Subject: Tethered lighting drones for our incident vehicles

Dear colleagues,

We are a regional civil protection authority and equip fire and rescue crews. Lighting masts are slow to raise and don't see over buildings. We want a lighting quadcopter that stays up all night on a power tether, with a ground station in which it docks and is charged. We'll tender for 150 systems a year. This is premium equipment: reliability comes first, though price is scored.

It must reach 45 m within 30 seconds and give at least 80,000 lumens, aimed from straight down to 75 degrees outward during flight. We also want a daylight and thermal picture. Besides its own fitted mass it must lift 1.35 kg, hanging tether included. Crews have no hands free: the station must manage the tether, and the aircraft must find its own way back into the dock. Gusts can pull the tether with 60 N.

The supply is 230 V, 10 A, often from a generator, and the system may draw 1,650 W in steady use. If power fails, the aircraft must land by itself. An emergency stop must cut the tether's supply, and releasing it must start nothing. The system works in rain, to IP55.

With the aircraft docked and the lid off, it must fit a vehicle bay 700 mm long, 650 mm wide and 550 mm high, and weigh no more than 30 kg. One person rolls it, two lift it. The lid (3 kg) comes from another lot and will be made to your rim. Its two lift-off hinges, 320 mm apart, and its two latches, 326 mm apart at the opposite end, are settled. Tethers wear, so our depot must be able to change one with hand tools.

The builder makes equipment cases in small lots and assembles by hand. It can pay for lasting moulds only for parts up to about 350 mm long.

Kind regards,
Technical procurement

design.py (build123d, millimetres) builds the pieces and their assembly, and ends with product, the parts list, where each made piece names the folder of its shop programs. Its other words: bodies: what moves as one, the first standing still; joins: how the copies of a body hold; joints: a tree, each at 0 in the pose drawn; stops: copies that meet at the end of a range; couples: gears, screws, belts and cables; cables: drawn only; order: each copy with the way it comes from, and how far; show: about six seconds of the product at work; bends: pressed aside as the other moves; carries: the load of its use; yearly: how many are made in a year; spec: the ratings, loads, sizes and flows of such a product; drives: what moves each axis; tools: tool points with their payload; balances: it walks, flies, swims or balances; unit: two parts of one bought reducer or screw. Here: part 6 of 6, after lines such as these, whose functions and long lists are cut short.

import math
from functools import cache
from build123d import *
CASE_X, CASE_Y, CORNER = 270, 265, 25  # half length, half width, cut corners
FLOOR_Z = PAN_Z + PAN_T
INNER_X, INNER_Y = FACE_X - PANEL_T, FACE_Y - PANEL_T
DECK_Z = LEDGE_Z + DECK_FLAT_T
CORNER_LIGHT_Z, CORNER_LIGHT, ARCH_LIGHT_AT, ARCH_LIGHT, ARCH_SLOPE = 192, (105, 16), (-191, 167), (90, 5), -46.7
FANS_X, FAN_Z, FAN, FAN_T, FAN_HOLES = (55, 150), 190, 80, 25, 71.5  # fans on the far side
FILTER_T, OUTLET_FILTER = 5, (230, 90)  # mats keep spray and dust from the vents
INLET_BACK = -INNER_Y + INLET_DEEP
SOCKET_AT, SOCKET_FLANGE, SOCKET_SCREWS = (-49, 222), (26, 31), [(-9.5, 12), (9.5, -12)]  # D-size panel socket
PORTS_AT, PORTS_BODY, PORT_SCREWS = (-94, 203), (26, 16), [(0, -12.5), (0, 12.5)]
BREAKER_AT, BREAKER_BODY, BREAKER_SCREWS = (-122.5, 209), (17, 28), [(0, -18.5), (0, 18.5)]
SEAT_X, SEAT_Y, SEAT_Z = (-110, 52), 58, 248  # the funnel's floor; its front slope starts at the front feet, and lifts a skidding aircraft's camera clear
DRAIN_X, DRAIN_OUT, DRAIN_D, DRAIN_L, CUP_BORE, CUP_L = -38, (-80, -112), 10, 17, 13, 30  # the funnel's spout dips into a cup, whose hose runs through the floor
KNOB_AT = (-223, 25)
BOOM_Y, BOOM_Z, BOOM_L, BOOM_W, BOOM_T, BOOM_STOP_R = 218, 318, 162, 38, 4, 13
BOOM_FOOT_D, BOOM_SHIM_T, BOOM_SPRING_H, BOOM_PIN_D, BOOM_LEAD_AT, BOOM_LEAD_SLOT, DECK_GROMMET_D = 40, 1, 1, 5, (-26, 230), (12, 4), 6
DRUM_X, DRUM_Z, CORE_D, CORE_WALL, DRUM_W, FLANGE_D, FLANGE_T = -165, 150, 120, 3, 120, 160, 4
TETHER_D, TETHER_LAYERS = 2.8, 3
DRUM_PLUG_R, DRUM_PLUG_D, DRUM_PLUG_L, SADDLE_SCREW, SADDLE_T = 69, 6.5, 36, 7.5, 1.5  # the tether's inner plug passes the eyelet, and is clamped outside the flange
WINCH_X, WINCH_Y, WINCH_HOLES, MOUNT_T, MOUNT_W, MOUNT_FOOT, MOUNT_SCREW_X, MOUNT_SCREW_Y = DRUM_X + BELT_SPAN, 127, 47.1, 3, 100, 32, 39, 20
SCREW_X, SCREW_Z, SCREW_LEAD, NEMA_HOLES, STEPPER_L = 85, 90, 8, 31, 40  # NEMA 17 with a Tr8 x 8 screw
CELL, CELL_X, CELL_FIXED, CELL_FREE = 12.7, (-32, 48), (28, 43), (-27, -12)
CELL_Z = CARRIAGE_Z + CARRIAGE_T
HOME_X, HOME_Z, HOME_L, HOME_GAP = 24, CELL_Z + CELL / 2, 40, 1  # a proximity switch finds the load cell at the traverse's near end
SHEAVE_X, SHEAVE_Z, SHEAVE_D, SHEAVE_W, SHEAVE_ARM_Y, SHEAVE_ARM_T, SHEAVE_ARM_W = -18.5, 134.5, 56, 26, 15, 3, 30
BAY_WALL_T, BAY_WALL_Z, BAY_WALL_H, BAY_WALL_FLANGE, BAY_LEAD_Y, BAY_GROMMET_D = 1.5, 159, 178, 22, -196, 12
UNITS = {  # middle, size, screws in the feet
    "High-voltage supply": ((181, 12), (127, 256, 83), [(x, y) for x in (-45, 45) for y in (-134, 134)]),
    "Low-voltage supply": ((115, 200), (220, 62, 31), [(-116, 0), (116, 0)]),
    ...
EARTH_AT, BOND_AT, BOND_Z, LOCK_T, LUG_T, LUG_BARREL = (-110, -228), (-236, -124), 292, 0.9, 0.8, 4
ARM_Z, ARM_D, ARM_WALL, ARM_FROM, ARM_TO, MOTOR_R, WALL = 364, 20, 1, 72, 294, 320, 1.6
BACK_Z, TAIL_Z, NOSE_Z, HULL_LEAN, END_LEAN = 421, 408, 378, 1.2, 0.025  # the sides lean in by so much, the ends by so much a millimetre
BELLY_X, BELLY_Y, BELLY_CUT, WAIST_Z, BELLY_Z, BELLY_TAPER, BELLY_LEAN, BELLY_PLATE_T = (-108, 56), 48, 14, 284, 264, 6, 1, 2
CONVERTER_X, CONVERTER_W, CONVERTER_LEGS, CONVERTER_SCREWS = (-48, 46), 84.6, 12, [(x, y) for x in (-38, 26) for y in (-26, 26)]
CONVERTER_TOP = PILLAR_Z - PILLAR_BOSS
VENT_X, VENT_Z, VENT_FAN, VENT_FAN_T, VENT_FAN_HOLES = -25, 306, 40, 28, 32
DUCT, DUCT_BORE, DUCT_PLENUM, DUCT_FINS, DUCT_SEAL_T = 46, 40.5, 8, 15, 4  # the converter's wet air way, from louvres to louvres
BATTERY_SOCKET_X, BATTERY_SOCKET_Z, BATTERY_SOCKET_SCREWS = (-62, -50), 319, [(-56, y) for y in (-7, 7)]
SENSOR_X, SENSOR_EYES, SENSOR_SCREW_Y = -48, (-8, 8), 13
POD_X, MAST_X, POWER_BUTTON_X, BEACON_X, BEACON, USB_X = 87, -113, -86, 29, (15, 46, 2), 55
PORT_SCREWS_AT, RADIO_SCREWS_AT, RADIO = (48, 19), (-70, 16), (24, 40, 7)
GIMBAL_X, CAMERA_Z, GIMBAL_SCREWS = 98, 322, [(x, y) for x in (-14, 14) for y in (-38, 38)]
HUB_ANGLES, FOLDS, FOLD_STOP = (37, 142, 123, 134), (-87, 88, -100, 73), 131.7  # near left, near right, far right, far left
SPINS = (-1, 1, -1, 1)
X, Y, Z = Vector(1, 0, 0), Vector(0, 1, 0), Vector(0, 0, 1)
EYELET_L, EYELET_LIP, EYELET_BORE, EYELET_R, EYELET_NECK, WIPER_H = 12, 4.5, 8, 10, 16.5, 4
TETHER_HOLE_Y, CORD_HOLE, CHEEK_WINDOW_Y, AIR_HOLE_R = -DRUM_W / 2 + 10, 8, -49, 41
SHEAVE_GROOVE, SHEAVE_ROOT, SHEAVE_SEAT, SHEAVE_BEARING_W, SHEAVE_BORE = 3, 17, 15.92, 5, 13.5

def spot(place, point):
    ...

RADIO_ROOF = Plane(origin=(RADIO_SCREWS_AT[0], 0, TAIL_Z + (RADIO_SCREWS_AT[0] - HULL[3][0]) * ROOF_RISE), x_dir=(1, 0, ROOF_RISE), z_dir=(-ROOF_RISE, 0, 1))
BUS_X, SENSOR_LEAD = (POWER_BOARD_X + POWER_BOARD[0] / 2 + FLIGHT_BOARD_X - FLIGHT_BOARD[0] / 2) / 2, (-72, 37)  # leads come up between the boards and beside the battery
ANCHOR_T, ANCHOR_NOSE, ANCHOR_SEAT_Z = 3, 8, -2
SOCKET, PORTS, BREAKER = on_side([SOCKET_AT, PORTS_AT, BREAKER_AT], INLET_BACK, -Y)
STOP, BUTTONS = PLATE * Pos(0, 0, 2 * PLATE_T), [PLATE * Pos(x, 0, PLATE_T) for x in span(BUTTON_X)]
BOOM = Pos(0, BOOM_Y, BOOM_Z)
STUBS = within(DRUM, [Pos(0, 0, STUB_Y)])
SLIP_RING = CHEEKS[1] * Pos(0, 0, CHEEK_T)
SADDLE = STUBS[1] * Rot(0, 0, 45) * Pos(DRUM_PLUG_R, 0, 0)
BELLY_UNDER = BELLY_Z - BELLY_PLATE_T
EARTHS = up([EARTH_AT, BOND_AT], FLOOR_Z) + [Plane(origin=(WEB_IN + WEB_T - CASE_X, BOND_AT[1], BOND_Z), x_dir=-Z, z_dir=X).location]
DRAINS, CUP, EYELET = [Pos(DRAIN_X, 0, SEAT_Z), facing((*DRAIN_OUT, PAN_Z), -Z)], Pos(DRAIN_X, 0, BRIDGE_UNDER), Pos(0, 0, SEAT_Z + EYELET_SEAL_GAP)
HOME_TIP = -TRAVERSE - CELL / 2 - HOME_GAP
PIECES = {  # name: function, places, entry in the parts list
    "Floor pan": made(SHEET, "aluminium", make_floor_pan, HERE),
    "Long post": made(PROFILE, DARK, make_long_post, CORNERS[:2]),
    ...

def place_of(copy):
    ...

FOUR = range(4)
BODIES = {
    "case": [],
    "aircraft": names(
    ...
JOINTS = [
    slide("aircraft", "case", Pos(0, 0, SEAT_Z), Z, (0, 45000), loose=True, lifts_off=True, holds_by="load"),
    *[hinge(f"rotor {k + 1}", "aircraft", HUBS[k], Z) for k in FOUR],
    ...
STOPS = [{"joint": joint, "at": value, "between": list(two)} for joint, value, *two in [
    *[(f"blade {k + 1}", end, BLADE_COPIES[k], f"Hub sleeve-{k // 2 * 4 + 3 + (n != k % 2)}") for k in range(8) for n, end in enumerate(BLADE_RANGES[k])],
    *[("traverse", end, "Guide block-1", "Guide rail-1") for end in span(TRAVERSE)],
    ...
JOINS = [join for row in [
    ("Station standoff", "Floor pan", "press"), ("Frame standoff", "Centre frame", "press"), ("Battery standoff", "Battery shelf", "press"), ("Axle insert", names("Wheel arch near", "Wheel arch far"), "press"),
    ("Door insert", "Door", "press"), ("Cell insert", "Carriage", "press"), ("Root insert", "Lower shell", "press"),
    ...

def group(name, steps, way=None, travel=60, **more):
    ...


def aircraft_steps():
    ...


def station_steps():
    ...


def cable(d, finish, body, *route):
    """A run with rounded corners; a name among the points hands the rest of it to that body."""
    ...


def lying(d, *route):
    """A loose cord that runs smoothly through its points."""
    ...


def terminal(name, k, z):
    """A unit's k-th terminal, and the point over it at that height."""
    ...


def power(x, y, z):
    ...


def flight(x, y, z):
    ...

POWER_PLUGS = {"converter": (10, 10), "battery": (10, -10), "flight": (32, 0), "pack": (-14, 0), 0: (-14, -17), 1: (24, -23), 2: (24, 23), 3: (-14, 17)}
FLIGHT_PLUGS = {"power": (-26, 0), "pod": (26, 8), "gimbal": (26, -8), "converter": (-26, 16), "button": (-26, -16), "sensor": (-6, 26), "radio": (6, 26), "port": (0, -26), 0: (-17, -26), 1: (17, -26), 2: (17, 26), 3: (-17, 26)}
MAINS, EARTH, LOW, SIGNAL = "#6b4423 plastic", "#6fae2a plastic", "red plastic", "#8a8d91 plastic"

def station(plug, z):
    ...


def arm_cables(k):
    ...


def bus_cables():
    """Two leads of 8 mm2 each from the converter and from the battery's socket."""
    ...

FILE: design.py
def cables():
    hv, lv, mains, contactor, battery = (lambda k, z, name=name: terminal(name, k, z) for name in UNITS)
    socket_y, r = INLET_BACK + 28, SHEAVE_ROOT + TETHER_D / 2 + 0.1
    on_flange, plug_z = lambda *points: [spot(STUBS[1], p) for p in points], DRUM_PLUG_D / 2
    roof = lambda x, y: RADIO_ROOF.from_local_coords((x, y, -WALL - RADIO[2] / 2))
    floor = [(-97, -385, 25), (-140, -454, 4), (-210, -479, 4), (-321, -443, 4), (-448, -370, 4), (-525, -267, 4), (-522, -168, 4), (-442, -94, 4), (-335, -135, 4), (-275, -264, 4), (-203, -332, 4), (-125, -348, 4),
             (-38, -322, 4), (42, -288, 32), (102, -279, 60), (144, -299, 40), (174, -359, 4), (212, -364, 4), (260, -313, 60), (288, -257, 160), (286, -195, 226), (276, -90, 210), (275, 90, 130), (276, 250, 50), (220, 380, 4), (80, 500, 4)]
    return [
        lying(8, ("plug", tuple(spot(SOCKET, Z * 80))), ("plug", (SOCKET_AT[0] - 3, -330, 215)), ("case", (-60, -376, 178)), ("case", (-72, -384, 110)), *[("case", p) for p in floor]),  # it runs on behind the case to the mains
        cable(6, MAINS, "case", (SOCKET_AT[0], socket_y, SOCKET_AT[1]), (SOCKET_AT[0], -168, SOCKET_AT[1]), (BREAKER_AT[0], -168, BREAKER_AT[1] + 8), spot(BREAKER, (0, 8, -28))),
        cable(6, MAINS, "case", spot(BREAKER, (0, -8, -28)), (BREAKER_AT[0], -174, BREAKER_AT[1] - 8), *mains(0, 150)[::-1]),
        cable(3, EARTH, "case", (SOCKET_AT[0] + 6, socket_y, SOCKET_AT[1] - 6), (SOCKET_AT[0] + 6, -182, SOCKET_AT[1] - 6), (SOCKET_AT[0] - 10, -182, 160), *[Vector(*EARTH_AT, FLOOR_Z + LOCK_T + LUG_BARREL / 2) + v for v in ((38, 0, 52), (38, 0, 0), (9, 0, 0))]),
        cable(3, EARTH, "case", *[spot(EARTHS[1], (x, 0, LOCK_T + LUG_BARREL / 2 + z)) for x, z in ((9, 0), (32, 0), (32, 60))], *[spot(EARTHS[2], (x, 0, LOCK_T + LUG_BARREL / 2)) for x in (110, 9)]),
        cable(11, "clear", "case", spot(CUP, Z * -CUP_L), (DRAIN_X, 0, 186), (-68, -56, 176), (*DRAIN_OUT, 160), spot(DRAINS[1], Z * -DRAIN_L)),  # the drain hose, pushed over both barbs
        cable(6, MAINS, "case", *mains(-2, 170), *contactor(-2, 170)[::-1]),
        cable(6, MAINS, "case", *contactor(2, 190), (-100, -128, 190), (123.5, -128, 190), *hv(-2, 190)[::-1]),
        cable(6, MAINS, "case", *mains(2, 180), (-90, -138, 205), (138, -138, 205), (138, 180, 205), *lv(-2, 205)[::-1]),
        cable(4, "#f07818 plastic", "case", *hv(2, 222), (123.5, -112, 222), (DRUM_X, -146, 222), (DRUM_X, -146, DRUM_Z), spot(SLIP_RING, Z * 38)),
        cable(TETHER_D, "black rubber", "drum", spot(SLIP_RING, Z * -10), *on_flange((0, 0, -16), (0, AIR_HOLE_R, -16), (0, AIR_HOLE_R, plug_z + 1)), spot(SADDLE, (0, DRUM_PLUG_L / 2 + 14, plug_z)), spot(SADDLE, (0, DRUM_PLUG_L / 2, plug_z))),
        cable(TETHER_D, "black rubber", "drum", spot(SADDLE, (0, -DRUM_PLUG_L / 2, plug_z)), spot(SADDLE, (0, -DRUM_PLUG_L / 2 - 14, plug_z)), *on_flange((AIR_HOLE_R - 2, 0, plug_z + 1)), (DRUM_X + AIR_HOLE_R - 2, TETHER_HOLE_Y, DRUM_Z), (DRUM_X + CORE_D / 2, TETHER_HOLE_Y, DRUM_Z)),
        {"d": TETHER_D, "finish": "black rubber", "through": [
            ["case", [DRUM_X + 17, 0, DRUM_Z - 67], [0.97, 0, 0.25]], ["traverse", [SHEAVE_X + 0.25 * r, 0, SHEAVE_Z - 0.97 * r], [0.97, 0, 0.25]], ["traverse", [SHEAVE_X + r, 0, SHEAVE_Z], [0, 0, 1]],
            ["case", [0, 0, SEAT_Z - EYELET_L - 6], [0, 0, 1]], ["case", [0, 0, SEAT_Z], [0, 0, 1]], ["aircraft", [0, 0, BELLY_UNDER - ANCHOR_NOSE], [0, 0, 1]], ["aircraft", [0, 0, BELLY_UNDER + ANCHOR_SEAT_Z], [0, 0, 1]]]},
        cable(5, LOW, "case", *lv(0, 165), (155, 110, 165), (155, -122, 165), *station("supply", 165)[::-1]),
        cable(4, LOW, "case", *battery(0, BAY_WALL_Z), (-17, BAY_LEAD_Y, BAY_WALL_Z), *station("battery", 135)[::-1]),
        cable(3, LOW, "case", *lv(1, BAY_WALL_Z), (120, 205, 140), (236, 150, BAY_WALL_Z), (236, BAY_LEAD_Y, BAY_WALL_Z), (190, BAY_LEAD_Y, BAY_WALL_Z), *battery(2, BAY_WALL_Z)[::-1]),
        cable(6, "black rubber", "case", *station("winch", 215), (-68, 140, 215), (WINCH_X, WINCH_Y + 88, 215), (WINCH_X, WINCH_Y + 88, DRUM_Z + 25.5)),
        cable(3, SIGNAL, "case", *station("stepper", 116), (28, -128, 116), (48, -125, SCREW_Z), (SCREW_X - 21, -125, SCREW_Z)),
        cable(3, SIGNAL, "case", *station("home", 104), (-6, -140, HOME_Z), (HOME_X, -130, HOME_Z), (HOME_X, HOME_TIP - HOME_L, HOME_Z)),
        cable(2, SIGNAL, "case", *station("cell", 180), (31, -120, 180), (31, -70, 190), (70, -10, 215), "traverse", (60, 0, 150), (60, 0, CELL_Z + 7), (CELL_X[1], 0, CELL_Z + 7)),
        cable(4, SIGNAL, "case", *station("stop", 250), spot(STOP, Z * -48), spot(STOP, Z * -30)),
        *[cable(2, SIGNAL, "case", spot(STOP, (s * 4, 0, -30)), spot(STOP, (s * 4, 0, -42)), spot(button, Z * -40), spot(button, Z * -20)) for s, button in zip((-1, 1), BUTTONS)],
        cable(3, LOW, "case", *station("coil", 150), *contactor(0, 150)[::-1]),
        cable(2, SIGNAL, "case", *station("knob", 272), (KNOB_AT[0], -180, 272), (*KNOB_AT, 272), (*KNOB_AT, DECK_Z - 12)),
        cable(4, SIGNAL, "case", *station("data", 160), (PORTS_AT[0], -180, 180), (PORTS_AT[0], -185, PORTS_AT[1]), spot(PORTS, Z * -20)),
        cable(2.5, "black rubber", "case", *station("antenna", 228), (-72, -100, 228), (-72, 150, 228), (*BOOM_LEAD_AT, 228), (*BOOM_LEAD_AT, 316), (-26, 244, 316), "boom", *[spot(BOOM, p) for p in ((0, 52, -1.6), (0, BOOM_L - 60, -1.6), (0, BOOM_L - 36, -3.5), (0, BOOM_L - 11, -3.5), (0, BOOM_L - 11, BOOM_T))]),
        *[cable(3, LOW, "case", *station("fans", 140), (-20 + 8 * k, -112, 232), (146 + 6 * k, -112, 232), (146 + 6 * k, 190, 226), (x, 205, FAN_Z), (x, INNER_Y - FILTER_T - FAN_T, FAN_Z)) for k, x in enumerate(FANS_X)],
        cable(2, SIGNAL, "case", *station("lights", 183), (-5, -141, 183), (229, -141, 183), (229, -224, CORNER_LIGHT_Z), place_of("Corner light-1").position),
        cable(2, SIGNAL, "case", *station("lights", 175), (-5, -135, 175), (215, -135, 175), (215, 190, 175), (215, 210, CORNER_LIGHT_Z), place_of("Corner light-2").position),
        *[cable(2, SIGNAL, "case", *station("arch", 238), *[(-170, -190, 238), (-170, 190, 238)][:1 + (s > 0)], (ARCH_LIGHT_AT[0] - 1.5, s * 196, ARCH_LIGHT_AT[1] + 20), (ARCH_LIGHT_AT[0] - 1.5, s * 196, ARCH_LIGHT_AT[1]), (ARCH_LIGHT_AT[0] - 1.5, s * CASE_Y, ARCH_LIGHT_AT[1])) for s in (-1, 1)],
        *bus_cables(),
        cable(2, SIGNAL, "aircraft", (BATTERY_SOCKET_X[0], 0, 340), (-76, 0, 340), (-76, 22, 340), (SENSOR_LEAD[0] - 1, SENSOR_LEAD[1], 340), (SENSOR_LEAD[0] - 1, SENSOR_LEAD[1], 378), *power(*POWER_PLUGS["pack"], 378)[::-1]),
        cable(2.5, LOW, "aircraft", *power(*POWER_PLUGS["flight"], 380), *flight(*FLIGHT_PLUGS["power"], 380)[::-1]),
        cable(1.5, SIGNAL, "aircraft", (BUS_X, 18.5, CONVERTER_TOP), (BUS_X, 18.5, 378), *flight(*FLIGHT_PLUGS["converter"], 378)[::-1]),
        cable(1.5, LOW, "aircraft", (VENT_X, VENT_FAN_T - CONVERTER_W / 2, VENT_Z), (VENT_X, VENT_FAN_T - CONVERTER_W / 2 + 5.5, VENT_Z), (VENT_X, VENT_FAN_T - CONVERTER_W / 2 + 5.5, VENT_Z + DUCT_BORE / 2)),
        cable(2, SIGNAL, "aircraft", *flight(*FLIGHT_PLUGS["pod"], 398), (POD_X, 0, 398), (POD_X, 0, BACK_Z - 8)),
        cable(2, "black rubber", "aircraft", (POD_X, 2, BACK_Z - 8), (POD_X, 2, 403), (40, 26, 405), (-40, 26, 400), (-95, 16, 388), (MAST_X, 0, 388), (MAST_X, 0, TAIL_Z - 8)),
        cable(2, SIGNAL, "aircraft", *flight(*FLIGHT_PLUGS["radio"], 407), (-20, 18, 407), roof(RADIO[0] + 6, 18), roof(RADIO[0] - 3.5, 18)),
        cable(2, SIGNAL, "aircraft", (GIMBAL_X, -2.5, NOSE_Z), (GIMBAL_X, -2.5, 398), (40, -18, 408), (-20, -18, 407), roof(RADIO[0] + 6, -18), roof(RADIO[0] - 3.5, -18)),
        cable(2, SIGNAL, "aircraft", *flight(*FLIGHT_PLUGS["button"], 376), (-30, 0, 386), (-68, 0, 383), (POWER_BUTTON_X, 0, 383), (POWER_BUTTON_X, 0, TAIL_Z - 16)),
        cable(2, LOW, "aircraft", *flight(*FLIGHT_PLUGS["gimbal"], 393), (GIMBAL_X, 1, 393), (GIMBAL_X, 1, NOSE_Z)),
        cable(2, SIGNAL, "aircraft", *flight(*FLIGHT_PLUGS["port"], 402), (USB_X, 0, 402), (USB_X, 0, BACK_Z - 9)),
        cable(2, SIGNAL, "aircraft", *flight(*FLIGHT_PLUGS["sensor"], 376), (-20, 29, 374), (SENSOR_LEAD[0] + 1, SENSOR_LEAD[1], 374), (SENSOR_LEAD[0] + 1, SENSOR_LEAD[1], BELLY_Z + 5), (SENSOR_X, 30, BELLY_Z + 5), (SENSOR_X, 16, BELLY_Z + 5)),
        *[run for k in FOUR for run in arm_cables(k)],
    ]


UNFOLDED = {f"blade {k + 1}": -FOLDS[k // 2] for k in range(8)}
PAY_OUT = 360 / (math.pi * (CORE_D + (2 * TETHER_LAYERS - 1) * TETHER_D))  # drum degrees for a millimetre of tether


def flying(turns, height, **more):
    return {**{f"rotor {k + 1}": 360 * turns * SPINS[k] for k in FOUR}, "aircraft": height, "drum": -round(height * PAY_OUT), "sheave": round(height * 3.1), **more}


def tilted(angle):
    return {f"lamp {k + 1}": angle for k in FOUR}


product = {
    "name": "Tethered lighting quadcopter with ground station",
    "yearly": 150,
    "pieces": {name: entry for name, (_, _, entry) in PIECES.items()},
    "bodies": BODIES,
    "joins": JOINS,
    "joints": JOINTS,
    "stops": STOPS,
    "bends": [["Door seal-1", "Door-1"]],
    "couples": [
        {"follows": "winch motor", "drive": "drum", "between": ["Motor pulley-1", "Drum pulley-1"], "belt": "Belt-1"},
        {"follows": "lead screw", "drive": "traverse", "ratio": -360 / SCREW_LEAD, "between": ["Lead screw-1", "Lead nut-1"], "unit": True},
    ],
    "drives": [
        *[{"joint": f"rotor {k}", "by": [f"Motor windings-{k}", f"Motor bell-{k}"], "rated": 0.35, "peak": 0.7, "speed": 42000, "brake": False} for k in (1, 2, 3, 4)],
        *[{"joint": f"lamp {k}", "by": [f"Servo-{k}", f"Servo horn-{k}"], "rated": 0.3, "peak": 0.45, "speed": 60, "brake": False} for k in (1, 2, 3, 4)],
        *[{"joint": f"gimbal {axis}", "by": two, "rated": 0.03, "peak": 0.06, "speed": 100, "brake": False} for axis, two in (
            ("yaw", ["Gimbal base-1", "Gimbal yaw arm-1"]), ("roll", ["Gimbal yaw arm-1", "Gimbal roll arm-1"]), ("pitch", ["Gimbal roll arm-1", "Camera-1"]))],
        {"joint": "drum", "by": ["Winch motor-1", "Winch motor shaft-1"], "rated": 1.2, "peak": 3, "speed": 1800, "brake": True},
        {"joint": "traverse", "by": ["Stepper-1", "Lead screw-1"], "rated": 60, "peak": 120, "speed": 40, "brake": False},
    ],
    "tools": [{"on": "Belly plate-1", "at": [0, 0, BELLY_UNDER], "payload_kg": 1.35}],
    "balances": True,
    # 230 V mains, 10 A: inlet, breaker beside it, filter, then the 24 V supply and, through the contactor, the 400 V supply.
    #   Earth goes to a ring lug on a screw of its own in the floor pan, and by a second lead from the pan to the rim's rails.
    # 400 V DC, 3.75 A, isolated: high-voltage supply with its fuse and insulation monitor, slip ring, drum plug, tether, the aircraft's converter.
    # 24 V, 14.6 A, from the low-voltage supply or the station battery, each behind a diode: station board. The board switches the battery in while it runs, reels in
    #   on it when the supply's DC-good contact opens, and then switches off. The supply's second output feeds the battery's charger.
    #   The board feeds fans and status lights, and reads load cell, home switch, tension knob, reel-in button and USB port.
    # 24 V behind the safety relay: winch motor with driver and encoder (5 A, 12.5 A peak), its brake's release (0.3 A), traverse stepper through its driver (1.5 A), contactor's coil.
    #   The start button, left of the stop, latches the relay. The stop's first contact drops it, its second opens the contactor's coil, and the spring brake holds the drum,
    #   as it holds the parked aircraft in its funnel on the road. The board also closes it when the tether pulls with 30 N, and opens it again below 20 N. Releasing the stop starts nothing. The board radios the stop: on deck the aircraft disarms, aloft it lands on its battery.
    # 24 V, 56 A, from the converter or, through an ideal diode, the flight battery: power board. It feeds four motor drivers (13 A each at rated torque; two leads of 2 mm2
    #   and a signal lead through each arm, three phase leads to the motor) and, each by a fuse, the flight board and the battery's charger. The converter runs its own fan.
    #   Neither source takes current back, so the drivers stop braking and let their rotors freewheel when the bus passes 28 V.
    #   Of its 1500 W, a hover at 5.2 kg takes 700 W, the lamps 600 W and the rest 50 W. The flight board dims the lamps as the rotors ask more, and the battery adds the peaks.
    # Both 24 V sources are trimmed to 25.5 V, over the full batteries' 25.2 V, so that these give nothing until their source fails or sags.
    # 35 V, 4.3 A constant current, four times, from the converter: one cable through each arm to a lamp board with six emitters in series. The flight board's dimming line
    #   lights them only in flight, when the propellers' wash cools their fins; a thermistor on each board, on a third core, dims a bar that gets too hot.
    # On the flight board, each behind a fuse: 5 V, 3 A for the four lamp servos; 5 V, 2 A for its own logic, RTK pod, radio and downward sensor; 24 V for the gimbal.
    #   It reads the battery's voltage and the converter's tether-good line. The power button works the battery's switch.
    # Data: the mast's coax runs to the pod's receiver, the gimbal's Ethernet to the radio. The radio talks to the base antenna, which sends RTK corrections; that takes 5 V and
    #   a serial line from the station board, and its Ethernet passes the board to the RJ45 port.
    "cables": cables(),
    "order": station_steps() + group("aircraft", aircraft_steps(), Z, 150),
    "show": [
        {"move": flying(1, 0, **UNFOLDED), "seconds": 1},
        {"move": flying(6, 500, traverse=25), "seconds": 1.5, "steady": True},
        {"light": True, "seconds": 0.2},
        {"move": flying(10, 520, traverse=50, **tilted(80), **{"gimbal pitch": 70, "gimbal yaw": 40, "gimbal roll": 15}), "seconds": 1.2, "steady": True},
        {"move": flying(14, 500, traverse=-30, **tilted(-30), **{"gimbal pitch": 20, "gimbal yaw": -40, "gimbal roll": -15}), "seconds": 1.2, "steady": True},
        {"light": False, "seconds": 0.1},
        {"move": flying(18, 0, traverse=0, **tilted(0), **{"gimbal pitch": 0, "gimbal yaw": 0, "gimbal roll": 0}), "seconds": 1.5},
    ],
    "carries": [{"on": ["Landing funnel-1"], "newtons": 52}],
    "spec": {"grams": 22900, "volts": 230, "watts": 1650, "ip": 55, "loads": [{"on": "Tether anchor-1", "newtons": 60, "way": [0, 0, -1]}, *[{"on": f"Motor base-{k}", "newtons": 25, "way": [0, 0, 1]} for k in (1, 2, 3, 4)]]},
}
